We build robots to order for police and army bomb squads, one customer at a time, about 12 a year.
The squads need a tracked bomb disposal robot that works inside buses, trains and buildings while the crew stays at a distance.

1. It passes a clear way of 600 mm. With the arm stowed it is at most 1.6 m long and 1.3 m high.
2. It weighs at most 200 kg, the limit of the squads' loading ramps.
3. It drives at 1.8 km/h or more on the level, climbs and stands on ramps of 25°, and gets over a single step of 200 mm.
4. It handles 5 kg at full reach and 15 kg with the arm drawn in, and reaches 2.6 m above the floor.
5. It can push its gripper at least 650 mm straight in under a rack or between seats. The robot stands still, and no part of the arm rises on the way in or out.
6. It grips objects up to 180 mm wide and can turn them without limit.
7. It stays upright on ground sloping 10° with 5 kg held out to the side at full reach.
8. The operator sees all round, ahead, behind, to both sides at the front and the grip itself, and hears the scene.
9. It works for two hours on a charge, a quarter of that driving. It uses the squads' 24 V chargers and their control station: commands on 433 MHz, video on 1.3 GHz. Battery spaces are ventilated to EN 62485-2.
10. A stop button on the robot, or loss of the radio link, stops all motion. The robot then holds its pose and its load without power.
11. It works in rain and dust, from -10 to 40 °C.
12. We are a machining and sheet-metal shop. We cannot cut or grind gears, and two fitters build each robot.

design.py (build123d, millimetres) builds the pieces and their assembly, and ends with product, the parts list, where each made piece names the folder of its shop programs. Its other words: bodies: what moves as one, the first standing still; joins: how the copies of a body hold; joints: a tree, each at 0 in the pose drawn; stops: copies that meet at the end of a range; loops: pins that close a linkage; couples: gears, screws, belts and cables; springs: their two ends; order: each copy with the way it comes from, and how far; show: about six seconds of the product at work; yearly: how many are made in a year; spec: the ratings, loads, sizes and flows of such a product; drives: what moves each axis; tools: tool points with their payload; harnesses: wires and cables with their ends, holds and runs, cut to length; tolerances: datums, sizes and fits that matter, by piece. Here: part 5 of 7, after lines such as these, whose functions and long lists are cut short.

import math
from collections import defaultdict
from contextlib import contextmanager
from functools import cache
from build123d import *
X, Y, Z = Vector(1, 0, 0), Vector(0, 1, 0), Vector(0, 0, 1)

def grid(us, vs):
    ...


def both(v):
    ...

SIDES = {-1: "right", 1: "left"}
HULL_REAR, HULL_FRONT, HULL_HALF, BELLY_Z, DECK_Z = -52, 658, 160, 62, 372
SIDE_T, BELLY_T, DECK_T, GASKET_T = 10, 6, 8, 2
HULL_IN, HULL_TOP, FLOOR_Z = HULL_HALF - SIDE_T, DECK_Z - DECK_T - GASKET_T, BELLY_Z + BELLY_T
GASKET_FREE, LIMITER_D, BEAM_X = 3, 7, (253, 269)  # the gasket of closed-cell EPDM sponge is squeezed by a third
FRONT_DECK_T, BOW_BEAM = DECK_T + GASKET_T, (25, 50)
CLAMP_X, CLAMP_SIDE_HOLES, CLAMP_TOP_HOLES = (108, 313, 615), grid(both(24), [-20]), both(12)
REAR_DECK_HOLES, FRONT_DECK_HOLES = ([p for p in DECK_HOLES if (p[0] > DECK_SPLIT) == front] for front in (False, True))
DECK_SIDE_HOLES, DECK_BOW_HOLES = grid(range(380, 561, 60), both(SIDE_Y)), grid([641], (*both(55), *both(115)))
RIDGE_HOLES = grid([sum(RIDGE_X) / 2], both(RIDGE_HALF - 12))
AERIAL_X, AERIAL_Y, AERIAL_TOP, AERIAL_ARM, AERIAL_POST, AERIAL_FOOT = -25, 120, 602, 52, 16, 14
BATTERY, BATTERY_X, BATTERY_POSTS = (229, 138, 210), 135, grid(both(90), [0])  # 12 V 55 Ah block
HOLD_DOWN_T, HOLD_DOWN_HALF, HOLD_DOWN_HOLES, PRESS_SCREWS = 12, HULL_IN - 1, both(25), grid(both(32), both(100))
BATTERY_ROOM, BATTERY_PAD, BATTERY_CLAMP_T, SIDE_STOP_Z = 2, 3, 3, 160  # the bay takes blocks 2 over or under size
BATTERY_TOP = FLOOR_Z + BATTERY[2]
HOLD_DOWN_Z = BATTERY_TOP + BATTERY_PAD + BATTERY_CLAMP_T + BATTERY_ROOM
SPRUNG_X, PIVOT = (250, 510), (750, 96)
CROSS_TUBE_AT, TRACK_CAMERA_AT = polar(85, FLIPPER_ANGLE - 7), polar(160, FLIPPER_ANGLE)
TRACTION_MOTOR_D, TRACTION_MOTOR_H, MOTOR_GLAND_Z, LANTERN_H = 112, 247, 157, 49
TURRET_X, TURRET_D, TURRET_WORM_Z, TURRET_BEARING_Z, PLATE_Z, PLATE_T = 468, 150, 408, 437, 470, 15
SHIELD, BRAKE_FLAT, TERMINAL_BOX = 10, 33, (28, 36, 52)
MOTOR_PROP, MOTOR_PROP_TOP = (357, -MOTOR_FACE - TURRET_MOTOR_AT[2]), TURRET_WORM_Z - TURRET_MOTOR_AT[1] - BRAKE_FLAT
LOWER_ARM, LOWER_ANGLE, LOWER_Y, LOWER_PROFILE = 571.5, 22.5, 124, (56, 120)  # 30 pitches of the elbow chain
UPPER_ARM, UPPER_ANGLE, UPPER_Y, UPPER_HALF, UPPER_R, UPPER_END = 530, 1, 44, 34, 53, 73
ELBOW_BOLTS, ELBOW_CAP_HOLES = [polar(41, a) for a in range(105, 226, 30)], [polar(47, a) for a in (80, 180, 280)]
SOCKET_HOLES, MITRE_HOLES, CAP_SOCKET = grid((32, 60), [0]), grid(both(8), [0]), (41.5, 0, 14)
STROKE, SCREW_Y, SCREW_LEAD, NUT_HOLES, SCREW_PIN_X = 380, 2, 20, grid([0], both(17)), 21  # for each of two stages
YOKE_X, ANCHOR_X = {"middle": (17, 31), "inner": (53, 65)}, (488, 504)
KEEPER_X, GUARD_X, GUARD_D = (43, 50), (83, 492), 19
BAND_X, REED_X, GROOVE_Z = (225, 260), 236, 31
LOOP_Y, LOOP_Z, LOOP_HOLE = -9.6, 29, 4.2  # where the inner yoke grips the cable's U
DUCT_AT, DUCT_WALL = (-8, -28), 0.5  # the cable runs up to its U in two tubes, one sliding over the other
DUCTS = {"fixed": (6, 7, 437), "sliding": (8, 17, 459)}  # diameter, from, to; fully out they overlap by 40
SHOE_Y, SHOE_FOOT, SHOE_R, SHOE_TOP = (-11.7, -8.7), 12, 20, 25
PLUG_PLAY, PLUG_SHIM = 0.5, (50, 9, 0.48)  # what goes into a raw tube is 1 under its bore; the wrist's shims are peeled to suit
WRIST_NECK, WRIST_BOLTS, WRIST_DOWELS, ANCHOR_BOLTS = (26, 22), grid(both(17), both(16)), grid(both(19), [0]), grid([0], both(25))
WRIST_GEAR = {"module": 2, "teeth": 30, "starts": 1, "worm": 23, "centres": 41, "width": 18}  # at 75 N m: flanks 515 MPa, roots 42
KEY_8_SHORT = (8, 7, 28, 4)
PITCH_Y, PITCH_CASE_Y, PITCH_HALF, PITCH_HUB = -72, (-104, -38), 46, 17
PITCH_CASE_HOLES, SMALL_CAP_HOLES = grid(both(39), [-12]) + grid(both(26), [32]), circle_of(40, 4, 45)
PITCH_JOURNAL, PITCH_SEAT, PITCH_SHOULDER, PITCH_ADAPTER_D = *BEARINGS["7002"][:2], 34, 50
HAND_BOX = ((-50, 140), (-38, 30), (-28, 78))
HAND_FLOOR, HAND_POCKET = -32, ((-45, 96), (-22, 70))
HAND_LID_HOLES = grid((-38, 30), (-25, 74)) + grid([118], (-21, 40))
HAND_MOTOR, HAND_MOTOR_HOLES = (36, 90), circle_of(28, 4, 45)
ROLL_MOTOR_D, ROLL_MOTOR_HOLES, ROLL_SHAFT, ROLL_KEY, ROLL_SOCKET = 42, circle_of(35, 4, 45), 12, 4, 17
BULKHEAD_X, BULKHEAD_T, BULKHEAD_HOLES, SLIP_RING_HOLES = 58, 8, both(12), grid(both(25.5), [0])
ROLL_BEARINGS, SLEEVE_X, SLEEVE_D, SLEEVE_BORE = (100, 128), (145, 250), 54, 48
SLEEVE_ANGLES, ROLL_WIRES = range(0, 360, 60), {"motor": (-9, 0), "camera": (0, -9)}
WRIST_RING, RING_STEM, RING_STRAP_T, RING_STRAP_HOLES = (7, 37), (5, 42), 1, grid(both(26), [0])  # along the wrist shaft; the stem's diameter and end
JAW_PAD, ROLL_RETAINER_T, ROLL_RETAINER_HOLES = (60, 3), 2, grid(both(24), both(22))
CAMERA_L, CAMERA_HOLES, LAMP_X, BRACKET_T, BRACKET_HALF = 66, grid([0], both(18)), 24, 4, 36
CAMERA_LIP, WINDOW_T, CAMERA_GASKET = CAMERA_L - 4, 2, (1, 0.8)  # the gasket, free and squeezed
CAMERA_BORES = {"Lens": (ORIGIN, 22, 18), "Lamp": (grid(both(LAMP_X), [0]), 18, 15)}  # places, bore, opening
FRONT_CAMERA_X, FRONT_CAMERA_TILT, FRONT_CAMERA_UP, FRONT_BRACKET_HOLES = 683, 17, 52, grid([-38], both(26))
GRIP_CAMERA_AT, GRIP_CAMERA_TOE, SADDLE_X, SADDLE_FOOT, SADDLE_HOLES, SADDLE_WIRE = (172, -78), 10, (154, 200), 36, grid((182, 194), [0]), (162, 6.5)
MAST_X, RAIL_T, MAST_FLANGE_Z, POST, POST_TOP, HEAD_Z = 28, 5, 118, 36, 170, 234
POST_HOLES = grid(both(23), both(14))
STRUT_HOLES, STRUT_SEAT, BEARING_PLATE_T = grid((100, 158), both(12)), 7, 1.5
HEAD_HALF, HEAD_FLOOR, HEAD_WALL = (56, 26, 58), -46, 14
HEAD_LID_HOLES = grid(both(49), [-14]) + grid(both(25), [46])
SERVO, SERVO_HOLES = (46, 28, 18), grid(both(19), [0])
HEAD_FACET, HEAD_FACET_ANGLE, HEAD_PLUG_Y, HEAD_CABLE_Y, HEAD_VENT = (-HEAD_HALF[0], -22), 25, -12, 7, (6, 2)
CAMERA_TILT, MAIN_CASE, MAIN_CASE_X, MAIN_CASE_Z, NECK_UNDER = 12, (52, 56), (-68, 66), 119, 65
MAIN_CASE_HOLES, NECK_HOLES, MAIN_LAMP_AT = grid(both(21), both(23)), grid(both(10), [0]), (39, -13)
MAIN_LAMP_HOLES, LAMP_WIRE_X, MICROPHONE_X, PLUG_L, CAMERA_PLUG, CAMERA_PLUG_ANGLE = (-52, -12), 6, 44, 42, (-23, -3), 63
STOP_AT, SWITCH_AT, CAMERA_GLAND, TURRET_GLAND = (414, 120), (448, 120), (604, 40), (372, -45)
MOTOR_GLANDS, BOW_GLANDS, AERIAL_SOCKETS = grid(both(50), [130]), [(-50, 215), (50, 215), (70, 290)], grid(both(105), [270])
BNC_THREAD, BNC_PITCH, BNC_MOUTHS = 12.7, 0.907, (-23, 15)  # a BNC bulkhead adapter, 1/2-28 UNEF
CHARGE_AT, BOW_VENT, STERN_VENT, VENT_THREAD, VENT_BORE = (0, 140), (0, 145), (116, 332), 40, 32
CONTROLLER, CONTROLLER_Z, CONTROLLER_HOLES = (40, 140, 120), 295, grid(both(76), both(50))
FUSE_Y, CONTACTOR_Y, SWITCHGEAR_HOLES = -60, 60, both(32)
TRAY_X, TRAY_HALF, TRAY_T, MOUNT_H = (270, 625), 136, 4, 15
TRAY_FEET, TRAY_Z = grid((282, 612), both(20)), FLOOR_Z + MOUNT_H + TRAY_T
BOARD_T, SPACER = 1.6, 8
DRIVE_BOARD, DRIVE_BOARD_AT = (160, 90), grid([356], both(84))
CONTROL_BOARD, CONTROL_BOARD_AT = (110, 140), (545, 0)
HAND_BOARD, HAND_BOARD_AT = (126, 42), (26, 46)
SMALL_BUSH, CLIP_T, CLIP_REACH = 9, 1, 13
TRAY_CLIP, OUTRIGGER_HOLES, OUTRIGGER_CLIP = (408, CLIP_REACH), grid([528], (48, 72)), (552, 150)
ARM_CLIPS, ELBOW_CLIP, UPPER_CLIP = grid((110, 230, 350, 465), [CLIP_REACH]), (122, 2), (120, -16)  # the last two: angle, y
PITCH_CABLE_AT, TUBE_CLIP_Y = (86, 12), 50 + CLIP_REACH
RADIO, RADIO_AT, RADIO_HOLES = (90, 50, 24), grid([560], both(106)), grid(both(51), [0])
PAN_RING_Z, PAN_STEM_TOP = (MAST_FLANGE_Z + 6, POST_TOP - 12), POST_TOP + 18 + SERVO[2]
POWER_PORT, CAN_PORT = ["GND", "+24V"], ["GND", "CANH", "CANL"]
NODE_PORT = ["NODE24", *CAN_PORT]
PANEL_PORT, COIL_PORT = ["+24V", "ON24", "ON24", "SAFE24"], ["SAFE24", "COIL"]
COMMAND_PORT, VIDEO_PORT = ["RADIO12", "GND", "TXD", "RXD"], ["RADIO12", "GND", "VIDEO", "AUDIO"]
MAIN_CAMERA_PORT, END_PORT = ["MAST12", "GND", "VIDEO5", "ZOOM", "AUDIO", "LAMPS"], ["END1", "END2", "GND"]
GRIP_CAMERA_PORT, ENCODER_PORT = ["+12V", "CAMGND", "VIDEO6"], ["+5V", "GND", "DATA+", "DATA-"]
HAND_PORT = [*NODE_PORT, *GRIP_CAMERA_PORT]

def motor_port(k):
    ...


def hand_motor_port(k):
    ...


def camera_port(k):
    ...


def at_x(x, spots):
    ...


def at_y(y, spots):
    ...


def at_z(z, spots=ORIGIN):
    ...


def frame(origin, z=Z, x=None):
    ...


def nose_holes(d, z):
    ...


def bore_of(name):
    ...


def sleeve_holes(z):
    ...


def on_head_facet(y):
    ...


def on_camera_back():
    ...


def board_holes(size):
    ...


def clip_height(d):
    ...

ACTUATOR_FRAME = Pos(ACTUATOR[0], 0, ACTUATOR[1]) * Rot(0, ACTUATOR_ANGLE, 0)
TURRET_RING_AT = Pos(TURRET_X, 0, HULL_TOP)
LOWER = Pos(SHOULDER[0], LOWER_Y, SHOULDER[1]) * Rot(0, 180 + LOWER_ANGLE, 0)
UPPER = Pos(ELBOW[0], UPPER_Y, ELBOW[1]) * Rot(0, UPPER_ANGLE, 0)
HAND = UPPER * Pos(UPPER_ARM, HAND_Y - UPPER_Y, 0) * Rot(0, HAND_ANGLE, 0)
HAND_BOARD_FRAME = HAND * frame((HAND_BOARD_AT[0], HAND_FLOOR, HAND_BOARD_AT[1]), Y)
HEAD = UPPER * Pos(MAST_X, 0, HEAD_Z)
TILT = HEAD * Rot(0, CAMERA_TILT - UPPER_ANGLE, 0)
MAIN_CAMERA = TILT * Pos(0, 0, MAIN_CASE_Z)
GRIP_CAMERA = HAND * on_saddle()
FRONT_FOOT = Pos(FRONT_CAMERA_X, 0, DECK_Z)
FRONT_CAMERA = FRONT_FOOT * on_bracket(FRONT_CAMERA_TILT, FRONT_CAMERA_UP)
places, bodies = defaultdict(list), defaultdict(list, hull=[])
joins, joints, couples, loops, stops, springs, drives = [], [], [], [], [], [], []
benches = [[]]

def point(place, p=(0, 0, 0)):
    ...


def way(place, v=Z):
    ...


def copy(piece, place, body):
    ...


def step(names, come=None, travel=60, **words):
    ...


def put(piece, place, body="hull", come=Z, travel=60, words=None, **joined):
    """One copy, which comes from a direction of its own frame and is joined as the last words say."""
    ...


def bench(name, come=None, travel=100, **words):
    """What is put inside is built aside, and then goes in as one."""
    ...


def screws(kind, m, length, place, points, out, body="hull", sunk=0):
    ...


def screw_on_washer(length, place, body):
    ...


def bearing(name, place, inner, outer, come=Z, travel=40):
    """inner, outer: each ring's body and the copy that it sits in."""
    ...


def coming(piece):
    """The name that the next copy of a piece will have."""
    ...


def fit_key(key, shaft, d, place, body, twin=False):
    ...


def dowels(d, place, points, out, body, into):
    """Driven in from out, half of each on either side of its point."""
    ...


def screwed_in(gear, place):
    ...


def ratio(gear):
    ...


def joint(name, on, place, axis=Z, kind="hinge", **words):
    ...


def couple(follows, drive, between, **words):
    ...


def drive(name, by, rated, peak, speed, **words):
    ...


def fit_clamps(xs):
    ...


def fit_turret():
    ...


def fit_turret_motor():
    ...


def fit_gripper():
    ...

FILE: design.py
def fit_hand():
    arm, pitch, roll = "telescope stage 2", "wrist pitch", "wrist roll"
    wrist, hub, axis = UPPER * Pos(UPPER_ARM, 0, 0), HAND * frame((0, PITCH_Y, 0), Y, Z), HAND * frame((0, 0, 0), X, Y)
    worm_at = HAND * frame((0, PITCH_Y, WRIST_GEAR["centres"]), X, -Z)
    with bench("hand", way(UPPER, X), 560):
        shaft = put("Wrist shaft", hub, arm, None)
        case = put("Wrist gear case", HAND, pitch, Y, 80)
        bearing("6005", hub * Pos(0, 0, -PITCH_HUB - 12), (arm, shaft), (pitch, case), travel=80)
        fit_key(KEY_8_SHORT, shaft, 25, hub, arm)
        wheel = put("Wrist worm wheel", hub, arm)
        screw = put("Wrist worm", worm_at, "wrist worm", travel=95, words=screwed_in(WRIST_GEAR, worm_at))
        for end in (worm_at, worm_at * Rot(180, 0, 0)):
            bearing("7002", end * Pos(0, 0, PITCH_SHOULDER), ("wrist worm", screw), (pitch, case))
        front, rear = worm_at * frame((0, 0, -PITCH_HALF), -Z), worm_at * Pos(0, 0, PITCH_HALF)
        put("Wrist worm cap", front, pitch)
        screws("Button", 3, 8, front, at_z(3, SMALL_CAP_HOLES), Z, pitch)
        put("Wrist motor adapter", rear, pitch)
        screws("Cap", 3, 8, rear, at_z(2.5, SMALL_CAP_HOLES), Z, pitch)
        face = rear * Pos(0, 0, 6)
        unit = [copy("Pitch gearmotor", face, pitch), copy("Pitch motor shaft", face, "wrist worm")]
        step(unit, way(face))
        for p, out in nose_holes(PITCH_ADAPTER_D - 2, 5.5):
            screws("Button", 4, 12, face, [p], out, pitch)
        # 0.16 N m x 46 x 0.8 x 30 x 0.45; the bridge limits it at 2.9 A.
        drive(pitch, unit, 75, 85, 13, brake=True)  # it has no brake, but its worm locks itself
        with bench("wrist box", Y):
            box = put("Wrist box", HAND, pitch, None)
            bearing("6005", hub * Pos(0, 0, PITCH_HUB), (arm, shaft), (pitch, box), -Z)
        screws("Cap", 4, 16, HAND, at_y(HAND_FLOOR, PITCH_CASE_HOLES), Y, pitch)
        put("Shaft nut KM5", hub * Pos(0, 0, PITCH_HUB + 12), arm, travel=80)
        capsule, floor = [copy("Wrist ring stator", hub, arm), copy("Wrist ring rotor", hub, pitch)], HAND * frame((0, HAND_FLOOR, 0), Y)
        step(capsule, Y, 110)
        joins.append([capsule[0], shaft, "glue"])
        put("Ring strap", floor, pitch, travel=70, glue=capsule[1])
        screws("Button", 3, 6, floor, at_z(RING_STRAP_T, RING_STRAP_HOLES), Z, pitch)
        wall = axis * Pos(0, 0, BULKHEAD_X)
        with bench("roll drive", Y):
            put("Roll bulkhead", wall, pitch, None)
            unit = [copy("Roll gearmotor", wall * Rot(180, 0, 0), pitch), copy("Roll motor shaft", wall * Rot(180, 0, 0), roll)]
            step(unit, way(wall, -Z))
            screws("Cap", 4, 12, wall, at_z(BULKHEAD_T - 4.5, ROLL_MOTOR_HOLES), Z, pitch)
            hold = tie(unit[0], pitch, HAND * frame((BULKHEAD_X - HAND_MOTOR[1], 4, 0), -X), 3.2)
            ring = [copy("Slip ring stator", wall * Pos(0, 0, BULKHEAD_T), pitch), copy("Slip ring rotor", wall * Pos(0, 0, BULKHEAD_T), roll)]
            step(ring, way(wall))
            screws("Button", 3, 8, wall, at_z(BULKHEAD_T + 2, SLIP_RING_HOLES), Z, pitch)
        screws("Button", 4, 16, HAND, at_y(HAND_BOX[1][0], grid([BULKHEAD_X + BULKHEAD_T / 2], BULKHEAD_HOLES)), -Y, pitch)
        with bench("roll spindle", way(axis)):
            spindle = put("Roll spindle", axis, roll, None, glue=ring[1])  # the slip ring's own set screws grip it
            put("Roll retainer", axis * Pos(0, 0, HAND_BOX[0][1]), pitch, -Z, 80)
            bearing("6005", axis * Pos(0, 0, ROLL_BEARINGS[1]), (roll, spindle), (pitch, box), -Z, 80)
            put("Roll spacer", axis * Pos(0, 0, ROLL_BEARINGS[0] + 12), roll, -Z, 70)
            bearing("6005", axis * Pos(0, 0, ROLL_BEARINGS[0]), (roll, spindle), (pitch, box), -Z, 60)
            put("Circlip 25", axis * Pos(0, 0, ROLL_BEARINGS[0] - 1.2), roll, -Z, snap=spindle)
        screws("Button", 4, 10, axis, at_z(HAND_BOX[0][1] + ROLL_RETAINER_T, ROLL_RETAINER_HOLES), Z, pitch)
        drive(roll, unit, 14, 18, 40)  # 0.064 N m x 450 x 0.55; the bridge limits it at 1.4 A
        fit_board("Hand board", HAND_BOARD, HAND_BOARD_FRAME, pitch)
        with bench("gripper", way(axis)):  # held off while its motor is plugged, 15 inside the sleeve's open end
            fit_gripper()
            put("Gripper sleeve", axis, roll, -Z, 110)
            for p, out in sleeve_holes(SLEEVE_X[1] - 5):
                screws("Button", 4, 8, axis, [p], out, roll)
        for p, out in sleeve_holes(SLEEVE_X[0] + 5):
            screws("Button", 4, 8, axis, [p], out, roll)
        put("Camera saddle", HAND, roll, -Y)
        screws("Button", 4, 16, HAND, at_y(-SADDLE_FOOT, SADDLE_HOLES), -Y, roll)
        fit_camera("Camera case", GRIP_CAMERA, roll)
        dowels(6, wrist, at_y(UPPER_HALF, WRIST_DOWELS), -Y, arm, [shaft, coming("Wrist housing")])
        plug, (half, high) = put("Wrist housing", wrist, arm, -Y), (v - PLUG_PLAY for v in bore_of("inner"))
        screws("Cap", 5, 50, wrist, at_y(5.2 - half, WRIST_BOLTS), -Y, arm)
        for s in SIDES:
            for p, out in (((0, 0, s * high), Z * s), *[((0, s * half, z), Y * s) for z in both(high - 5.5)]):
                put("Plug shim", wrist * frame(p, out), arm, travel=8, glue=plug)
    screws("Cap", 6, 60, wrist, at_x(WRIST_NECK[0] - 6.5, ANCHOR_BOLTS), X, arm, sunk=30)
    joint(pitch, arm, HAND * Pos(0, PITCH_Y, 0), -Y, range=[0, 270])
    joint("wrist worm", pitch, worm_at)
    joint(roll, pitch, axis)
    couple("wrist worm", pitch, [screw, wheel], ratio=-ratio(WRIST_GEAR))
    return hold


def close_hand():
    put("Wrist lid", HAND * Pos(0, HAND_BOX[1][1], 0), "wrist pitch", Y)
    screws("Button", 3, 8, HAND, at_y(HAND_BOX[1][1] + 2, HAND_LID_HOLES), Y, "wrist pitch")


# ---------------------------------------------------------------- putting the cameras together

def fit_camera(piece, at, body, screw=55):
    """Sealed by its windows in front and its gasket behind."""
    with bench(f"camera {len(places['Camera module']) + 1}", way(at), 30):
        case = put(piece, at, body, None)
        for kind, (spots, _, _) in CAMERA_BORES.items():
            for p in at_z(CAMERA_LIP - WINDOW_T, spots):
                put(f"{kind} window", at * Pos(*p), body, -Z, 70, glue=case)
        put("Camera module", at, body, -Z, 70, glue=case)
        put("Camera gasket", at, body, -Z, 10, glue=case)
    screws("Cap", 4, screw, at, at_z(CAMERA_L - 20, CAMERA_HOLES), Z, body, sunk=20)


def fit_camera_gland(at, wall, body):
    put("Signal gland", at * frame((0, 0, -wall), -Z), body, travel=12)


def fit_camera_bracket(piece, foot, camera, holes, body, cheeks=()):
    with bench(piece.lower(), way(foot), 20):
        bracket = put(piece, foot, body, None)
        for s in cheeks:
            put("Camera cheek", foot * Pos(0, s * (BRACKET_HALF + 1), 0), body, Y * s, weld=bracket)
    screws("Button", 4, 10, foot, at_z(BRACKET_T, holes), Z, body)
    fit_camera_gland(camera, BRACKET_T, body)


def fit_plug(at, body):
    socket = put("Panel socket", at, body, travel=15)
    put("Round plug", at, body, travel=15, press=socket)  # its own latch holds it


def fit_head_axis(at, turning, case, angle=0):
    """Bearing, hub and gearmotor; z of at points into the head."""
    with bench(f"{turning} hub", way(at, -Z), 30):
        hub = put("Head hub", at * Rot(0, 0, angle), turning, None)
        bearing("6001", at * Pos(0, 0, 6), (turning, hub), ("camera pan", case))
        put("Circlip 12", at * Pos(0, 0, 14), turning, snap=hub)
    face = at * Pos(0, 0, 18)
    unit = [copy("Head gearmotor", face, "camera pan"), copy("Head motor shaft", face * Rot(0, 0, angle), turning)]
    step(unit, path=[way(at, Z * 13), way(HEAD, Y * -60)])
    joins.append([unit[1], hub, "glue"])  # retaining compound on the keyed seat
    plate = at * Pos(0, 0, 6 - BEARING_PLATE_T)
    put("Bearing plate", plate, "camera pan", -Z, 25)
    screws("Button", 3, 20, plate, at_z(0, SERVO_HOLES), -Z, "camera pan")
    return unit


def fit_main_camera():
    body, at = "camera tilt", MAIN_CAMERA
    case = put("Main camera case", at, body, None)
    put("Zoom camera", at, body, X, 100, glue=case)
    front, rear = (at * Pos(x, 0, 0) for x in MAIN_CASE_X[::-1])
    with bench("bezel", way(at, X)):
        bezel = put("Camera bezel", front, body, None)
        put("Camera window", front, body, -X, glue=bezel)
    screws("Cap", 3, 10, front, at_x(4.5, MAIN_CASE_HOLES), X, body)
    lamps = [at * frame((0, s * MAIN_LAMP_AT[0], MAIN_LAMP_AT[1]), X, Y * s) for s in SIDES]
    for lamp, barrel in zip(lamps, [put("Lamp barrel", lamp, body, X) for lamp in lamps]):
        screws("Cap", 4, 25, lamp, at_x(8, grid([0], MAIN_LAMP_HOLES)), X, body)
        put("LED lamp", lamp, body, glue=barrel)
    put("Microphone", at * Pos(0, 0, -MAIN_CASE[1] / 2), body, -Z, glue=case)
    with bench("camera back", way(at, -X)):
        put("Camera back", rear, body, None)
        fit_plug(rear * on_camera_back(), body)
    screws("Cap", 3, 10, rear, at_x(-4.5, MAIN_CASE_HOLES), -X, body, sunk=25)
    put("Camera neck", TILT, body, -Z)
    screws("Button", 4, 30, TILT, at_z(NECK_UNDER, NECK_HOLES), -Z, body)


def fit_mast():
    arm, top, post = "elbow", UPPER * Pos(0, 0, UPPER_R), UPPER * Pos(MAST_X, 0, MAST_FLANGE_Z)
    put("Mast rail", top, arm)
    screws("Button", 4, 14, top, at_z(RAIL_T, SOCKET_HOLES), Z, arm)
    screw_on_washer(10, top * Pos(sum(BAND_X) / 2, 0, RAIL_T), arm)
    put("Mast strut", UPPER, arm)
    screws("Button", 5, 12, top, at_z(RAIL_T + STRUT_SEAT, STRUT_HOLES), Z, arm, sunk=25)
    put("Mast post", post, arm)
    screws("Cap", 4, 12, post, at_z(5, POST_HOLES), Z, arm)
    ring = [copy(f"Pan ring {part}", UPPER * Pos(MAST_X, 0, 0), body) for part, body in (("stator", arm), ("rotor", "camera pan"))]
    step(ring, way(UPPER))
    joins.extend([[ring[0], "Mast post-1", "glue"], [ring[1], coming("Head gearmotor"), "glue"]])
    with bench("camera head", way(HEAD)):
        case = put("Head case", HEAD, "camera pan", None)
        drive("camera pan", fit_head_axis(UPPER * Pos(MAST_X, 0, POST_TOP), arm, case), 3, 5, 30)
        drive("camera tilt", fit_head_axis(HEAD * frame((0, HEAD_HALF[1] + 6, 0), -Y), "camera tilt", case, UPPER_ANGLE - CAMERA_TILT), 3, 5, 30)
        fit_plug(HEAD * on_head_facet(HEAD_PLUG_Y), "camera pan")
    screws("Set", 5, 10, UPPER, [(MAST_X + 17, 0, POST_TOP - 5)], X, arm)
    with bench("main camera", Y):
        fit_main_camera()
    screws("Set", 5, 10, TILT, [(17, HEAD_HALF[1] + 11, 0)], X, "camera tilt")
    joint("camera pan", arm, HEAD, range=[-180, 180])
    joint("camera tilt", "camera pan", HEAD, -Y, range=[CAMERA_TILT - UPPER_ANGLE - 90, CAMERA_TILT - UPPER_ANGLE + 90])


def close_elbow():
    cap = UPPER * frame((0, -UPPER_HALF, 0), -Y)
    with bench("elbow cap", -Y):
        put("Elbow cap", cap, "elbow", None)
        fit_plug(cap * frame(CAP_SOCKET, X), "elbow")
    screws("Button", 4, 12, cap, at_z(4, ELBOW_CAP_HOLES), Z, "elbow")


def close_head():
    put("Head lid", HEAD * Pos(0, -HEAD_HALF[1], 0), "camera pan", -Y)
    screws("Button", 3, 8, HEAD, at_y(-HEAD_HALF[1], HEAD_LID_HOLES), -Y, "camera pan")
    put("Head vent", HEAD * frame((-HEAD_HALF[0], *HEAD_VENT), -X), "camera pan", travel=14)


# ---------------------------------------------------------------- putting the electrics in

def fit_board(piece, size, at, body="hull"):
    for spot in board_holes(size):
        put("Board spacer", at * Pos(*spot), body, travel=10)
    put(piece, at * Pos(0, 0, SPACER), body, travel=70)
    screws("Button", 3, 6, at, at_z(SPACER + BOARD_T, board_holes(size)), Z, body)

def fit_electrics():
    wall, tray, clamp = Pos(HULL_REAR + BELLY_T, 0, CONTROLLER_Z), Pos(0, 0, TRAY_Z), Pos(BATTERY_X, 0, HOLD_DOWN_Z)
    for p in at_x(HULL_REAR, MOTOR_GLANDS):
        put("Gland M20", frame(p, -X), travel=12)
    put("Charge socket", frame((HULL_REAR, *CHARGE_AT), -X), travel=12)
    for x, spot, out in ((HULL_FRONT, BOW_VENT, X), (HULL_REAR, STERN_VENT, -X)):
        put("Hull vent", frame((x, *spot), out, -Z), travel=18)
        put("Vent nut", frame((x - out.X * BELLY_T, *spot), -out), come=None, words={"path": [[-40 * out.X, 0, 0], [0, 0, 300]]})  # clear of the bow beam
    for spot in AERIAL_SOCKETS:
        put("Aerial socket", frame((HULL_REAR, *spot), -X), come=None, words={"path": [[-26, 0, 0], [0, -spot[0], 0], [0, 0, 150]]})
        put("Aerial socket nut", frame((HULL_REAR + BELLY_T, *spot), X), travel=20)
    for piece, p in zip(("Signal gland", "Signal gland", "Gland M12"), at_x(HULL_FRONT, BOW_GLANDS)):
        put(piece, frame(p, X), travel=12)
    put("Traction controller", wall, come=X)
    screws("Cap", 4, 8, wall, at_x(3, CONTROLLER_HOLES), X)
    for spot in TRAY_FEET:
        put("Tray mount", Pos(*spot, FLOOR_Z))
    with bench("electronics", Z, 300):
        put("Electronics tray", tray, come=None)
        for spot in DRIVE_BOARD_AT:
            fit_board("Drive board", DRIVE_BOARD, tray * Pos(*spot))
        fit_board("Control board", CONTROL_BOARD, tray * Pos(*CONTROL_BOARD_AT))
        for name, spot in zip(("Command radio", "Video radio"), RADIO_AT):
            put(name, tray * Pos(*spot))
            screws("Cap", 4, 8, tray * Pos(*spot), at_z(3, RADIO_HOLES), Z)
    screws("Button", 6, 10, tray, at_z(0, TRAY_FEET[:2]), Z)
    for spot in TRAY_FEET[2:]:
        put("Tray stud", tray * Pos(*spot, -TRAY_T), travel=20)
    for s in SIDES:
        put("Battery", Pos(BATTERY_X, s * (BATTERY[1] / 2 + 0.5), FLOOR_Z), travel=300)
    with bench("battery clamp", Z):  # its pad is squeezed by 0.2
        plate = put("Battery clamp", Pos(BATTERY_X, 0, BATTERY_TOP + BATTERY_PAD - 0.2), come=None)
        put("Battery pad", Pos(BATTERY_X, 0, BATTERY_TOP - 0.2), come=-Z, glue=plate)
    put("Battery hold-down", clamp, travel=100)
    for s in SIDES:
        for u in HOLD_DOWN_HOLES:
            put("Shim pack 6", clamp * frame((u, s * HOLD_DOWN_HALF, HOLD_DOWN_T / 2), Y * s, Z), come=X, travel=20)
        screws("Button", 6, 20, clamp, at_y(s * HULL_HALF, grid(HOLD_DOWN_HOLES, [HOLD_DOWN_T / 2])), Y * s)
    screws("Set", 6, 16, clamp, at_z(16 - BATTERY_ROOM - 0.2, PRESS_SCREWS), Z)
    for name, y in (("Fuse block", FUSE_Y), ("Contactor", CONTACTOR_Y)):
        put(name, clamp * Pos(0, y, HOLD_DOWN_T), travel=90)
        screws("Cap", 5, 12, clamp, at_z(HOLD_DOWN_T + 3, grid(SWITCHGEAR_HOLES, [y])), Z)


def fit_front_deck():
    top = Pos(0, 0, DECK_Z)
    gasket = put("Deck gasket", Pos(0, 0, HULL_TOP), glue="Belly-1")
    for spot in REAR_DECK_HOLES:
        put("Gasket limiter", Pos(*spot, HULL_TOP), travel=10, press=gasket)
    with bench("front deck", Z):
        deck = put("Front deck", top, come=None)
        put("Deck ridge", top, weld=deck)
        screws("Button", 5, 12, top, at_z(6, RIDGE_HOLES), Z)
        screws("Set", 6, 40, Pos(*MOTOR_PROP), at_z(MOTOR_PROP_TOP - 40), -Z)  # it props the turret motor's tail
        put("Nut M6", top * Pos(*MOTOR_PROP))
        put("Stop button", top * Pos(*STOP_AT))
        put("Button nut", top * frame((*STOP_AT, -FRONT_DECK_T), -Z))
        put("Main switch", top * Pos(*SWITCH_AT), come=-Z)
        put("Thin nut M12", top * Pos(*SWITCH_AT))
        put("Signal gland", top * Pos(*CAMERA_GLAND))
        put("Gland M12", top * Pos(*TURRET_GLAND))
        fit_turret()
        fit_camera_bracket("Front camera bracket", FRONT_FOOT, FRONT_CAMERA, FRONT_BRACKET_HOLES, "hull", SIDES)
    screws("Sunk", 5, 25, top, at_z(0, DECK_SIDE_HOLES + DECK_BOW_HOLES), Z)
    fit_clamps(CLAMP_X[1:])
    fit_camera("Camera case", FRONT_CAMERA, "hull", 50)
    fit_turret_motor()


# ---------------------------------------------------------------- wiring
# Rails    two batteries in series, 24 V 55 Ah -> slow fuse 70 A -> contactor -> traction controller (52 A, 120 A for seconds)
#          and two drive boards (15 A fuses; a board shares 14 A among its axes)
#          ahead of the contactor, 4 A: control board -> main switch -> 12 V 2 A (cameras), 12 V 2 A (the radios alone), 5 V 0.5 A,
#          and MAST12, 12 V from a converter of its own behind 1.25 A: main camera, lamps and microphone, 0.8 A
#          ahead of the contactor, 15 A: the socket for the charger, which stays outside with its mains lead
#          NODE24, 3 A from each drive board: camera head (first board) and hand board (second), which shares them among its motors
#          BRAKE24, 1.25 A from each drive board: its brakes, 0.3 A each
# Stop     the button lies in series with the contactor's coil; the control board also drops the coil when the radio link fails
# Tracks   motor, brake and encoder: traction controller, one hybrid cable each
# Board 1  J5 turret (motor, brake, encoder), J6 front track actuator (motor, position on RS-485)
# Board 2  J5 shoulder, J6 elbow, J7 telescope (motor, brake, encoder)
# Hand     J2 roll, J3 jaws (through the slip ring), J4 pitch: motor and encoder; J5 camera (through it too), whose supply and ground come from the control board
# Position turret, shoulder, elbow, telescope and pitch have absolute encoders on RS-485, and need no homing after the contactor has dropped
# Arm      Turret feed -> turret slip ring -> Arm -> plug at the elbow cap -> Telescope -> wrist slip ring -> hand board; and Arm -> pan slip ring -> Head
# CAN      from board 1 to the elbow's plug, and on to the hand board, where it ends; the head's two drivers hang on a stub from that plug
# Aerials  radio -> feeder -> sealed socket in the stern -> the aerial's own lead
# Switches END1: the telescope is closed (two reeds in series); END2: it is fully out. An open circuit stops that direction only
# Encoder data and video run in screened cables, whose screens lie on their ground core at the hull end; CAN runs in twisted pairs.

harnesses = []
CUT_LIST = {  # free lengths from each end or hold to the next
    "Battery link": [125], "Battery minus": [73], "Battery plus": [125], "Contactor feed": [190], "Contactor return": [125], "Traction supply": [130],
    "Drive supply 1": [105, 130, 140], "Drive supply 2": [110, 130, 260], "Charger": [70, 285], "Control supply": [135, 160, 130, 175],
    "Contactor coil": [140, 160, 130, 150], "CAN 1": [250], "CAN 2": [270], "CAN 3": [155, 155, 119, 104, 130], "Command radio": [65],
    "Video radio": [65], "Traction motor 1": [138, 455], "Traction motor 2": [138, 455], "Track camera 1": [170, 250, 100, 42],
    "Track camera 2": [170, 250, 100, 42], "Tilt actuator": [170, 135, 290, 210], "Stop and main switch": [185, 85, 75],
    "Front camera": [290, 135, 33], "Turret motor": [285, 88], "Roll motor": [60], "Slip ring": [75], "Jaw motor": [135], "Pitch motor": [105, 90],
    "Camera ring": [65], "Gripper camera": [145, 84], "Wrist ring": [120], "Wrist": [70, 95], "Main camera": [28, 35, 112, 125, 125],
    "Turret feed": [270, 365, 190, 100, 41, 400, 185, 200, 230], "Telescope": [127, 424, 520, 45, 105, 132, 132, 100], "Mast": [24, 45], "Head": [70, 55, 105, 60, 240],
    "Arm": [41, 270, 345, 260, 245, 122, 122, 116, 190, 400, 33, 70, 22, 90, 21, 180, 135, 200, 162, 118, 215, 210, 215],
    "Command feeder": [135, 135, 170, 125, 185], "Video feeder": [135, 135, 170, 125, 185], "Command aerial": [265, 110], "Video aerial": [265, 110],
}
COLOURS = ("red", "black", "yellow", "green", "orange", "brown", "white", "grey", "violet", "blue", "pink")


def end(on, by, place, p=(0, 0, 0), out=Z, row=None, **words):
    return {"on": on, "by": by, "at": point(place, p), "out": way(place, out), **({"row": way(place, row)} if row else {}), **words}


def socket(board, ref, **words):
    return {"board": board, "ref": f"J{ref}", "keyed": "coloured housing and label", **words}


def held(by, place, p=(0, 0, 0), along=Z):
    return {"by": by, "at": point(place, p), "along": way(place, along)}


def gland(piece, k):
    return held(f"{piece}-{k}", places[piece][k - 1], (0, 0, 12))


def clip(d, place, body):
    name = put(f"Cable clip {d}", place, body, travel=15)
    screws("Button", 4, 8 if body != "shoulder" else 6, place, at_z(2 * CLIP_T), Z, body)
    return held(name, place, (0, CLIP_REACH, clip_height(d)), X)


def tie(on, body, place, d, path=None):
    base = put("Tie base", place, body, None if path else Z, 12, path and {"path": path}, glue=on)
    return {"tie": base, "at": point(place, (0, 0, 4.1 + d / 2)), "along": way(place, X)}


def on_wall(s, x, z, d, along=X):
    past_beam = [[0, -12 * s, 0], [30, 0, 0], [0, 0, 100]] if BEAM_X[0] <= x <= BEAM_X[1] else None
    return tie(f"Hull side-{(s + 3) // 2}", "hull", frame((x, s * HULL_IN, z), -Y * s, along), d, past_beam)


def bush(piece, on, body, place):
    return held(put(piece, place, body, travel=14, press=on), place, (0, 0, -2))


def loose(at, along):
    return {"at": list(at), "along": list(along)}


def wires(nets, a, b, size="AWG26 PTFE", amps=0.1, heavy=None, first=1, to=1):
    """From pin first on of a to pin to on of b. heavy: {place in nets, from 1: (size, amps)}."""
    rows = [(net, k, *(heavy or {}).get(k + 1, (size, amps))) for k, net in enumerate(nets) if net]
    return [[net, f"{a}.{first + k}", f"{b}.{to + k}", f"{gauge} {'black' if 'GND' in net else COLOURS[k + (k > 0)]}", load] for net, k, gauge, load in rows]


def cable(kind, d, nets, amps=0.1, heavy=None, ends="ab", first=1, to=1):
    cores = [[net, a[2:], b[2:], core.strip(), load] for net, a, b, core, load in wires(nets, "a", "b", "", amps, heavy, first, to)]
    return [{"kind": kind, "d": d, "from": ends[0], "to": ends[1], "cores": cores}]


def video_cable(nets, a, first, b, to):
    return cable("3x0.08 screened robot cable, PTFE", 2.3, nets, 0.5, None, (a, b), first, to)


def can_cable(a, first, b, to):
    return cable("2x0.08 twisted pair robot cable, PTFE", 1.4, CAN_PORT[1:], 0.05, None, (a, b), first, to)


def harness(name, after, ends, holds, runs, **contents):
    lengths = iter(CUT_LIST[name])
    for run in runs:
        via = run["via"] if isinstance(run, dict) else run
        via[:-1] = [w for v in via[:-1] for w in ([v, next(lengths, 0)] if isinstance(v, str) else [v])]
    harnesses.append({"name": name, "after": after, "ends": ends, "holds": holds, "runs": runs, **contents})


def lead(name, after, a, via, b, cover=None, **contents):
    """A harness of one run from a to b; via lists its points and holds."""
    holds = {f"h{k}": v for k, v in enumerate(via) if isinstance(v, dict)}
    run = ["a", *[f"h{k}" if isinstance(v, dict) else v for k, v in enumerate(via)], "b"]
    harness(name, after, {"a": a, "b": b}, holds, [covered(cover, *run) if cover else run], **contents)


def covered(cover, *via):
    return {"via": list(via), "cover": cover}


def last():
    return benches[-1][-1]["put"][-1]


HERE, CONTROL, DRIVES = Location(), "Control board-1", ("Drive board-1", "Drive board-2")
RING = {"main": 1, "grip": 7, "ends": 10, "rear": 13, "head": 16, "hand": 20, "shoulder": 22, "elbow": 30, "telescope": 38}  # first ways of the turret slip ring
ARM_AXES, LOOSELY = ("shoulder", "elbow", "telescope"), {"fitted_in_place": True}
COAX = [{"kind": "coax 50 ohm", "d": 3.2, "from": "a", "to": "b"}]


def wire_hull():
    top, inner, z = BATTERY_TOP + 5, HULL_REAR + BELLY_T + CONTROLLER[0], HOLD_DOWN_Z + HOLD_DOWN_T + 18
    front, back = BATTERY_X + 25, BATTERY_X - 25
    heavy = [[on_wall(s, 300, 190, 7, Z), on_wall(s, 265, 295, 7)] for s in SIDES]
    light = [[on_wall(s, 470, 165, 4), on_wall(s, 355, 245, 4, Z), on_wall(s, 265, 313, 4)] for s in SIDES]
    signal = [on_wall(1, 325, 200, 3, Z), on_wall(1, 290, 331, 3), *[on_wall(1, x, 331, 3) for x in (172, 70)]]
    at_stern = tie("Belly-1", "hull", frame((HULL_REAR + BELLY_T, 0, 200), X, Z), 6, [[50, 0, 0], [0, 0, 200]])
    studs = [screws("Cap", 6, 10, HERE, [(BATTERY_X + u, s * (BATTERY[1] / 2 + 0.5), top + 1.5)], Z)[0] for s in SIDES for u, _ in BATTERY_POSTS]
    post = lambda k, out: end(studs[k], "ring M6", places["Cap screw M6x10"][k], (0, 0, -1.5), out, Z)
    fuses = lambda x, y, out: end("Fuse block-1", "ferrule", HERE, (x, FUSE_Y + y, z), out, Y, pitch=11)
    contactor = lambda x, y, out: end("Contactor-1", "ferrule", HERE, (x, CONTACTOR_Y + y, z + 10), out, Y, pitch=5)
    main, after = lambda net: [[net, "a.1", "b.1", f"25 mm2 flex {'black' if net == 'GND' else 'red'}", 70]], last()
    lead("Battery link", after, post(0, Y), [[45, 0, 292]], post(2, -Y), wires=main("LINK"))
    lead("Battery minus", after, post(1, Vector(-0.6, -0.8, 0)), [], fuses(front, -46, X), wires=main("GND"))
    lead("Battery plus", after, post(3, -Y), [[215, 0, 302]], fuses(front, 46, X), wires=main("BAT24"))
    lead("Contactor feed", after, fuses(back, 26, -X), [[42, 20, 326]], contactor(back, 12, -X), wires=main("FUSED24"))
    lead("Contactor return", after, fuses(back, 46, -X), [[60, 17, 322]], contactor(back, -12, -X), wires=main("DRIVE24"))
    lead("Traction supply", after, fuses(back, -30, -X), [[50, -66, 326]], end("Traction controller-1", "ferrule", HERE, (inner, -40, 330), X, Y, pitch=12),
         wires=wires(["DRIVE24", "GND"], "a", "b", "25 mm2 flex", 52))
    for k, board in enumerate(DRIVES):
        lead(f"Drive supply {k + 1}", after, socket(board, 1), [*heavy[k], [215, -100 + 130 * k, 326]], fuses(front, -22 + 22 * k, X), "twisted",
             wires=wires(POWER_PORT, "a", "b", "AWG16 silicone", 14))
    lead("Charger", after, end("Charge socket-1", "solder", HERE, (HULL_REAR + 8, *CHARGE_AT), X, Y, pitch=6), [at_stern, [6, 0, 230], [10, -8, 300], [40, -45, 342]],
         fuses(back, -4, -X), "twisted", wires=wires(["GND", "CHARGE24"], "a", "b", "AWG16 silicone", 12))
    lead("Control supply", after, socket(CONTROL, 1), [*light[0], [215, -80, 339]], fuses(front, 24, X), "twisted", wires=wires(POWER_PORT, "a", "b", "AWG18", 2.5))
    lead("Contactor coil", after, socket(CONTROL, 3), [*light[1], [215, 100, 339]], contactor(front, 0, X), "twisted", wires=wires(COIL_PORT, "a", "b", "AWG22", 0.5))
    bus = wires(CAN_PORT, "a", "b", "AWG24")
    lead("CAN 1", after, socket(CONTROL, 4), [[440, -50, 160]], socket(DRIVES[0], 2), "twisted", wires=bus)
    lead("CAN 2", after, socket(DRIVES[0], 3), [[325, -20, 185]], socket(DRIVES[1], 2), "twisted", wires=bus)
    lead("CAN 3", after, socket(DRIVES[1], 3), signal, end("Traction controller-1", "pluggable 3.81 3", HERE, (inner, 50, 335), X, Y), "twisted", wires=bus)
    for ref, name, nets, (x, y) in zip((5, 6), ("Command radio", "Video radio"), (COMMAND_PORT, VIDEO_PORT), RADIO_AT):
        lead(name, after, socket(CONTROL, ref), [], end(f"{name}-1", "JST XH 4", HERE, (x + 20, y, TRAY_Z + RADIO[2]), Z, X), wires=wires(nets, "a", "b", "AWG24", 0.5))
    for k, s in enumerate(SIDES, 1):
        motor = end(f"Traction motor-{k}", "lead", places["Traction motor"][k - 1], (-TRACTION_MOTOR_D / 2 - 8, 0, MOTOR_GLAND_Z), -Z)
        nets = [f"{SIDES[s]} {net}" for net in ("M+", "M-", "brake+", "brake-", "5V", "0V", "A", "B")]
        lead(f"Traction motor {k}", after, end("Traction controller-1", "ferrule", HERE, (inner - 4, s * 44, CONTROLLER_Z - CONTROLLER[2] / 2), -Z, Y, pitch=6),
             [[-2, s * 48, 175], gland("Gland M20", k), [-145, s * 52, 200]], motor, cables=cable("2x6 + 6x0.34 hybrid motor cable", 11.8, nets, 0.5, {1: ("6 mm2", 26), 2: ("6 mm2", 26)}))


def camera_lead(name, k, ref, via, after):
    lead(name, after, socket(CONTROL, 6 + ref, fitted_in_place=True), via, end(f"Camera module-{k}", "lead", places["Camera module"][k - 1], (0, 0, 20), -Z),
         cables=cable("3x0.25 screened robot cable", 4, camera_port(ref), 0.35))


def wire_bow():
    """What leaves the hull for the front tracks."""
    x, z = PIVOT[0] + CROSS_TUBE_AT[0], PIVOT[1] + CROSS_TUBE_AT[1]
    for k, s in enumerate(SIDES, 1):
        on_tube = clip(4, Pos(x, s * TUBE_CLIP_Y, z + 15) * Rot(0, 0, 90 + 90 * s), "front tracks")
        camera_lead(f"Track camera {k}", k, k, [[605, s * 40, 190], gland("Signal gland", k + 2), [745, s * 52, 140], on_tube, [880, s * 25, 158], gland("Signal gland", k)], last())
    nets = [None if net.startswith("BRAKE") else net for net in motor_port(2)]
    ties = [on_wall(-1, x, 200, 6.3) for x in (430, 560)]
    lead("Tilt actuator", last(), socket(DRIVES[0], 6, fitted_in_place=True), [*ties, [600, -20, 260], gland("Gland M12", 1), [760, 80, 250]],
         end("Tilt actuator-1", "lead", ACTUATOR_FRAME, (70, 36, 20), Y),
         cables=cable("2x0.75 + 4x0.14 robot cable, its pairs twisted and screened", 6.3, nets, 0.01, {1: ("0.75 mm2", 8), 4: ("0.75 mm2", 8)}))


def close_hull():
    """Plugged to the boards while the hull is open; the other ends are drawn through the deck as it is lowered."""
    after = last()
    harness("Stop and main switch", after,
            {"a": socket(CONTROL, 2), "switch": end("Main switch-1", "spade 4.8", HERE, (*SWITCH_AT, HULL_TOP - 22), -Z, Y, pitch=12),
             "stop": end("Stop button-1", "spade 4.8", HERE, (*STOP_AT, DECK_Z - 45), -Z, Y, pitch=10)}, {"y": loose((440, 110, 250), Z)},
            [covered("sleeve", "a", "y"), ["y", "switch"], ["y", "stop"]],
            wires=wires(PANEL_PORT[:2], "a", "switch", "AWG22", 2.5) + wires(PANEL_PORT[2:], "a", "stop", "AWG22", 0.5, first=3))
    wire_turret_feed(after)
    fit_front_deck()
    through = lambda piece, k: gland(piece, k) | {"after": "@front deck"}
    lead("Front camera", after, socket(CONTROL, 9), [through("Signal gland", 5), [628, 18, 438], through("Signal gland", 6)],
         end("Camera module-3", "JST XH 3", FRONT_CAMERA, (0, 0, 20), -Z, X, **LOOSELY), cables=cable("3x0.25 screened robot cable", 4, camera_port(3), 0.35))
    box = end("Turret terminal box-1", "screw", places["Turret terminal box"][0], (BRAKE_FLAT + TERMINAL_BOX[0], 0, -12), X, Z, pitch=1, after="Turret terminal box-1", **LOOSELY)
    lead("Turret motor", after, socket(DRIVES[0], 5), [through("Gland M12", 2), [352, -40, 440]], box,
         cables=cable("2x0.75 + 6x0.14 screened hybrid motor cable", 6.3, motor_port(1), 0.3, {1: ("0.75 mm2", 5.2), 4: ("0.75 mm2", 5.2)}))


def axis_wiring(name, a, first, b, to):
    """An arm motor's two wires, and the cable of its brake and encoder."""
    power, signals = ([net if net.startswith("M") == to_motor else None for net in motor_port(ARM_AXES.index(name) + 1)] for to_motor in (True, False))
    return (wires(power, a, b, "AWG16 PTFE", 5.2 if name == "telescope" else 8.9, None, first, to),
            cable("6x0.08 screened robot cable", 4.3, signals, 0.3, None, (a, b), first, to))


def wire_turret_feed(after):
    """Long enough to be plugged to the slip ring with the deck held 150 above the hull."""
    ends = {"ctl": socket(CONTROL, 11), "video": socket(CONTROL, 10), "node1": socket(DRIVES[0], 4), "node2": socket(DRIVES[1], 4),
            "ring": end("Turret ring stator-1", "M40 45", TURRET_RING_AT, (0, 0, -15), -Z, X)}
    holds = {"fan": loose((TRAY_CLIP[0] - 40, 0, TRAY_Z + 14), X), "tray": held("Cable clip 15-1", places["Cable clip 15"][0], (0, CLIP_REACH, clip_height(15)), X)}
    runs = [covered("sleeve", "ctl", [420, -25, 150], [335, -10, 125], "fan"), ["video", [470, 40, 160], [335, 10, 130], "fan"],
            covered("sleeve", "node1", [335, -50, 150], "fan"), covered("twisted", "node2", [335, 25, 125], "fan"),
            covered("braid", "fan", "tray", [480, -20, 140], [560, -40, 170], [540, 30, 175], "ring")]
    rows = (wires(MAIN_CAMERA_PORT[3:], "ctl", "ring", amps=0.5, first=4, to=4) + wires(END_PORT, "ctl", "ring", first=RING["ends"], to=RING["ends"])
            + wires(NODE_PORT[:2], "node1", "ring", "AWG24 PTFE", 0.5, to=RING["head"]) + wires(NODE_PORT[:2], "node2", "ring", "AWG22 PTFE", 2.9, to=RING["hand"]))
    screened = (video_cable(MAIN_CAMERA_PORT[:3], "ctl", 1, "ring", RING["main"]) + video_cable(["+12V", "GND>CAMGND", "VIDEO6"], "ctl", RING["grip"], "ring", RING["grip"])
                + video_cable(camera_port(4), "video", 1, "ring", RING["rear"]) + can_cable("node1", 3, "ring", RING["head"] + 2))
    for k, name in enumerate(ARM_AXES, 1):
        ends[name] = socket(DRIVES[1], 4 + k)
        runs.append(covered("sleeve", name, [315 + 8 * k, 50, 150 + 8 * k], "fan"))
        power, signals = axis_wiring(name, name, 1, "ring", RING[name])
        rows, screened = rows + power, screened + signals
    harness("Turret feed", after, ends, holds, runs, wires=rows, cables=screened)


def aerial_socket(k, outside):
    return end(f"Aerial socket-{k}", "BNC", places["Aerial socket"][k - 1], (0, 0, BNC_MOUTHS[outside]), Z if outside else -Z, exit=[0, 0, 1], fitted_in_place=outside)


def wire_radios():
    """Tied along the hull's walls while it is open, from each radio to its socket in the stern."""
    for k, (s, kind, (x, y)) in enumerate(zip(SIDES, ("Command", "Video"), RADIO_AT), 1):
        ties = [on_wall(s, *spot, 3.2) for spot in ((480, 225), (380, 300), (228, 346), (110, 348))]
        lead(f"{kind} feeder", last(), end(f"{kind} radio-1", "SMA", HERE, (x - 30, y + s * 10, TRAY_Z + RADIO[2])),
             [[525, s * 130, 190], *ties, [10, s * 120, 340]], aerial_socket(k, False), cables=COAX)


def wire_aerials():
    """Their leads are unplugged at the stern, outside, before the battery hatch is lifted off."""
    for k, (s, kind) in enumerate(zip(SIDES, ("Command", "Video")), 1):
        on_post = {"tie": f"Aerial post-{k}", "at": [AERIAL_X, s * (AERIAL_Y - AERIAL_POST / 2 - 1.7), 510], "along": [0, 0, 1]}
        lead(f"{kind} aerial", last(), aerial_socket(k, True), [[-76, s * 78, 335], [-62, s * 78, 390], on_post],
             end(f"{kind} aerial-1", "lead", HERE, (AERIAL_X - AERIAL_ARM, s * AERIAL_Y, AERIAL_TOP - 8), -Z), cables=COAX)


def wire_main_camera():
    at, rear = MAIN_CAMERA, MAIN_CAMERA * Pos(MAIN_CASE_X[0], 0, 0)
    ends = {"a": end("Panel socket-2", "solder", rear * on_camera_back(), (0, 0, -8), -Z, X, pitch=1.5, fitted_in_place=True),
            "zoom": end("Zoom camera-1", "JST GH 4", at, (-25, 0, 8), -X, Y, fitted_in_place=True), "mic": end("Microphone-1", "JST SH 3", at, (MICROPHONE_X - 3.2, 0, -19), -X, Y, fitted_in_place=True)}
    runs = [["a", "y"], ["y", "zoom"], ["y", point(at, (-30, 0, -19)), point(at, (15, 0, -19)), "mic"]]
    rows = wires(MAIN_CAMERA_PORT[:4], "a", "zoom", "AWG28 PTFE", 0.3)
    rows += [["MAST12", "a.1", "mic.1", "AWG28 PTFE red"], ["GND", "a.2", "mic.2", "AWG28 PTFE black"], ["AUDIO", "a.5", "mic.3", "AWG28 PTFE orange"]]
    for k, s in enumerate(SIDES, 1):
        y, z = s * MAIN_LAMP_AT[0], MAIN_LAMP_AT[1]
        ends[f"lamp{k}"] = end(f"LED lamp-{k}", "JST GH 2", at, (MAIN_CASE_X[1] - 24, y, z), -X, Y, fitted_in_place=True)
        runs.append(covered("sleeve", "y", point(at, (-30, s * 18, z + 4)), point(at, (LAMP_WIRE_X - 5, s * 19, z)), point(at, (LAMP_WIRE_X, s * 30, z)), f"lamp{k}"))
        rows += [["MAST12", "a.1", f"lamp{k}.1", "AWG28 PTFE red", 0.25], ["LAMPS", "a.6", f"lamp{k}.2", "AWG28 PTFE brown", 0.25]]
    harness("Main camera", "Lamp barrel-2", ends, {"y": loose(point(at, (-62, 0, 8)), way(at, X))}, runs, wires=rows)


def wrist_splice(s, mate):
    """The wrist ring's leads are spliced on through the inner section's slot, before the hand is pushed home."""
    out = way(UPPER, X * s)
    return {"by": "splice", "at": point(UPPER, (ANCHOR_X[1] + 10, 1, 5)), "along": out, "out": out, "body": "telescope stage 2", "pitch": 0.6, "mates": mate}


def wire_hand(in_wrist):
    board, length, (u, v) = "Hand board-1", HAND_MOTOR[1], PITCH_CABLE_AT
    motor = lambda k: wires(hand_motor_port(k), "a", "b", "AWG28 PTFE", 0.02, {1: ("AWG24 PTFE", 2.9), 2: ("AWG24 PTFE", 2.9)})
    through = bush("Cable bush", "Wrist box-1", "wrist pitch", HAND * frame((u, HAND_BOX[1][0], v), -Y))
    at, after, ring = lambda *p: point(HAND, p), last(), BULKHEAD_X + BULKHEAD_T
    lead("Roll motor", after, socket(board, 2), [at(-10, 10, 36)], end("Roll gearmotor-1", "lead", HAND, (BULKHEAD_X - length + 8, 0, ROLL_MOTOR_D / 2)), "twisted", wires=motor(1))
    lead("Slip ring", after, socket(board, 3), [at(55, 10, 38)], end("Slip ring stator-1", "lead", HAND, (ring + 10, 0, 21)), "twisted", wires=motor(2))
    lead("Jaw motor", "@roll spindle", end("Slip ring rotor-1", "lead", HAND, (ring + 22, -11.8, 0), X),
         [at(120, *ROLL_WIRES["motor"]), at(148, -10, 4), at(156, -8, 14), at(168, 0, 21), at(156, 8, 15), at(146, 6, 9)],
         end("Jaw gearmotor-1", "JST XH 6", HAND, (SLEEVE_X[1] - length, 9, 0), -X, Z, fitted_in_place=True), "twisted", wires=motor(2))
    lead("Pitch motor", after, socket(board, 4, fitted_in_place=True), [at(80, 0, 48), at(90, -14, 20), through, at(105, -68, -4)],
         end("Pitch gearmotor-1", "lead", HAND, (PITCH_HALF + length - 4, PITCH_Y, WRIST_GEAR["centres"] - HAND_MOTOR[0] / 2), -Z), "sleeve", wires=motor(3))
    camera = wires(GRIP_CAMERA_PORT, "a", "b", "AWG28 PTFE", 0.35)
    wire_x, wire_z = SADDLE_WIRE
    potted = held("glue", HAND, (wire_x, 1 - SLEEVE_D / 2, wire_z), -Y) | {"on": "Gripper sleeve-1", "after": "@gripper"}  # silicone fills the hole
    lead("Camera ring", after, socket(board, 5), [at(78, 10, 44)], end("Slip ring stator-1", "lead", HAND, (ring + 16, 0, 21)), "twisted", wires=camera)
    lead("Gripper camera", "@roll spindle", end("Slip ring rotor-1", "lead", HAND, (ring + 22, 0, -11.8), X),
         [at(120, *ROLL_WIRES["camera"]), at(150, 0, -11), at(160, 0, -21), at(172, -11, -18), at(166, -20, -4), potted, at(wire_x, -72, wire_z)],
         end("Camera module-4", "JST XH 3", GRIP_CAMERA, (0, 0, 20), -Z, X, **LOOSELY), "twisted", wires=camera)
    hand = wires(HAND_PORT, "a", "b", "AWG28 PTFE", 0.35, {1: ("AWG22 PTFE", 2.9), 2: ("AWG22 PTFE", 2.9)})
    lead("Wrist ring", after, end("Wrist ring stator-1", "lead", HAND, (0, PITCH_Y + WRIST_RING[0], 0), -Y),
         [point(UPPER, (UPPER_ARM + x, y, z)) for x, y, z in ((0, 34, 0), (-5, 20, -7), (7, 8, -5), (5, 0, 6))], wrist_splice(1, "Telescope.wrist"), "twisted", wires=hand)
    lead("Wrist", after, end("Wrist ring rotor-1", "lead", HAND, (0, PITCH_Y + RING_STEM[1], 0), Y),
         [at(-20, -25, 0), at(-38, -14, 0), in_wrist, at(-30, 24, 6), at(-14, 22, 28)], socket(board, 1), "twisted", wires=hand)


def fit_arm_clips():
    top = PLATE_Z + PLATE_T
    with bench("outrigger", -X, 120):
        put("Cable outrigger", Pos(0, 0, top), "turret", None)
        holds = {"outrigger": clip(7, Pos(*OUTRIGGER_CLIP, top + 5), "turret")}
    screws("Button", 4, 12, HERE, at_z(top + 5, OUTRIGGER_HOLES), Z, "turret")
    return holds | {f"arm{k}": clip(7, LOWER * frame((x, LOWER_PROFILE[0] / 2, z), Y), "shoulder") for k, (x, z) in enumerate(ARM_CLIPS, 1)}


def wire_telescope():
    """Threaded through the ducts and laid round the shoe, before the sections slide over them."""
    up, yoke, on_guard = lambda *p: point(UPPER, p), sum(YOKE_X["inner"]) / 2, GUARD_D / 2 + 2.3
    (_, root, tip), mouth, lane = DUCTS["fixed"], DUCTS["sliding"][2], sum(SHOE_Y) / 2
    holds = {**{name: held("Fixed cable duct-1", UPPER, (x, *DUCT_AT), X) for name, x in (("root", root + 3), ("tip", tip - 3))},  # wedged by two more turns of its tape
             **{f"yoke{k}": held("Inner yoke-1", UPPER, (yoke, y, LOOP_Z), X) for k, y in enumerate((LOOP_Y, -LOOP_Y), 1)},
             **{f"guard{k}": held("tape", UPPER, (x, SCREW_Y, on_guard), X) | {"on": "Screw guard-1"} for k, x in enumerate((160, 290, 420), 1)}}
    ends = {"cap": end("Panel socket-3", "solder", places["Panel socket"][2], (0, 0, -8), -Z, X, pitch=1.5, **LOOSELY), "wrist": wrist_splice(-1, "Wrist ring.b")}
    runs = [covered("tape", "cap", up(0, -54, -5), up(-18, -36, -28), up(-8, *DUCT_AT), "root"), covered("tape", "root", "tip") | {"in": "Fixed cable duct-1"},
            covered("tape", "tip", up(mouth, *DUCT_AT), up(mouth + SHOE_R + 4, lane, 0), up(mouth, lane, LOOP_Z), "yoke1",
                    up(yoke - 17, 0, LOOP_Z), "yoke2", "guard1", "guard2", "guard3", up(495, 1, 11), "wrist")]
    harness("Telescope", "Wrist anchor-1", ends, holds, runs, wires=wires(NODE_PORT[:2], "cap", "wrist", "AWG22 PTFE", 2.9),
            cables=can_cable("cap", 3, "wrist", 3) + video_cable(GRIP_CAMERA_PORT, "cap", 5, "wrist", 5))


def mast_splice(s, mate):
    """Where the pan slip ring's leads are spliced to the arm's harness, under glue-lined shrink sleeve."""
    out = way(UPPER, Vector(0.6, 0.8, 0) * s)
    return {"by": "splice", "at": point(UPPER, (14, -17, UPPER_R + 14)), "along": out, "out": out, "body": "elbow", "pitch": 0.6, "mates": mate}


def wire_head():
    post = bush("Cable bush", "Mast strut-1", "elbow", UPPER * frame((MAST_X, 0, MAST_FLANGE_Z - 20), -Z))
    lead("Mast", last(), end("Pan ring stator-1", "lead", UPPER, (MAST_X, 0, PAN_RING_Z[0]), -Z), [post], mast_splice(1, "Arm.pan"), "sleeve",
         wires=wires([*NODE_PORT, *MAIN_CAMERA_PORT], "a", "b", amps=0.8))
    out = bush("Cable bush", "Head case-1", "camera pan", HEAD * on_head_facet(HEAD_CABLE_Y))
    ends = {"stem": end("Pan ring rotor-1", "lead", UPPER, (MAST_X, 0, PAN_STEM_TOP)),
            "panning": end("Head gearmotor-1", "JST XH 4", HEAD, (SERVO[0] / 2, 0, -34), X, Y, **LOOSELY),
            "tilting": end("Head gearmotor-2", "JST XH 4", HEAD, (SERVO[0] / 2, 5, 0), X, Z, **LOOSELY),
            "spare": end("Panel socket-1", "solder", HEAD * on_head_facet(HEAD_PLUG_Y), (0, 0, -8), -Z, X, pitch=3),
            "main": end("Panel socket-2", "push-pull 8", places["Round plug"][1], (0, 0, PLUG_L), drawn="Round plug-2", **LOOSELY)}
    runs = [["stem", point(HEAD, (22, 0, -19)), point(HEAD, (40, 0, -26)), "panning"], ["panning", point(HEAD, (42, 3, -16)), "tilting"],
            ["tilting", point(HEAD, (20, -14, 6)), point(HEAD, (-20, -14, -12)), "spare"],
            ["stem", point(HEAD, (-24, 6, -20)), "out"], covered("sleeve", "out", point(HEAD, (-125, 20, -10)), "main")]
    rows = (wires(NODE_PORT, "stem", "panning", "AWG24 PTFE", 0.5) + wires(NODE_PORT, "panning", "tilting", amps=0.25) + wires(NODE_PORT[:2], "tilting", "spare")
            + wires(MAIN_CAMERA_PORT, "stem", "main", amps=0.8, first=5))
    harness("Head", last(), ends, {"out": out}, runs, wires=rows)
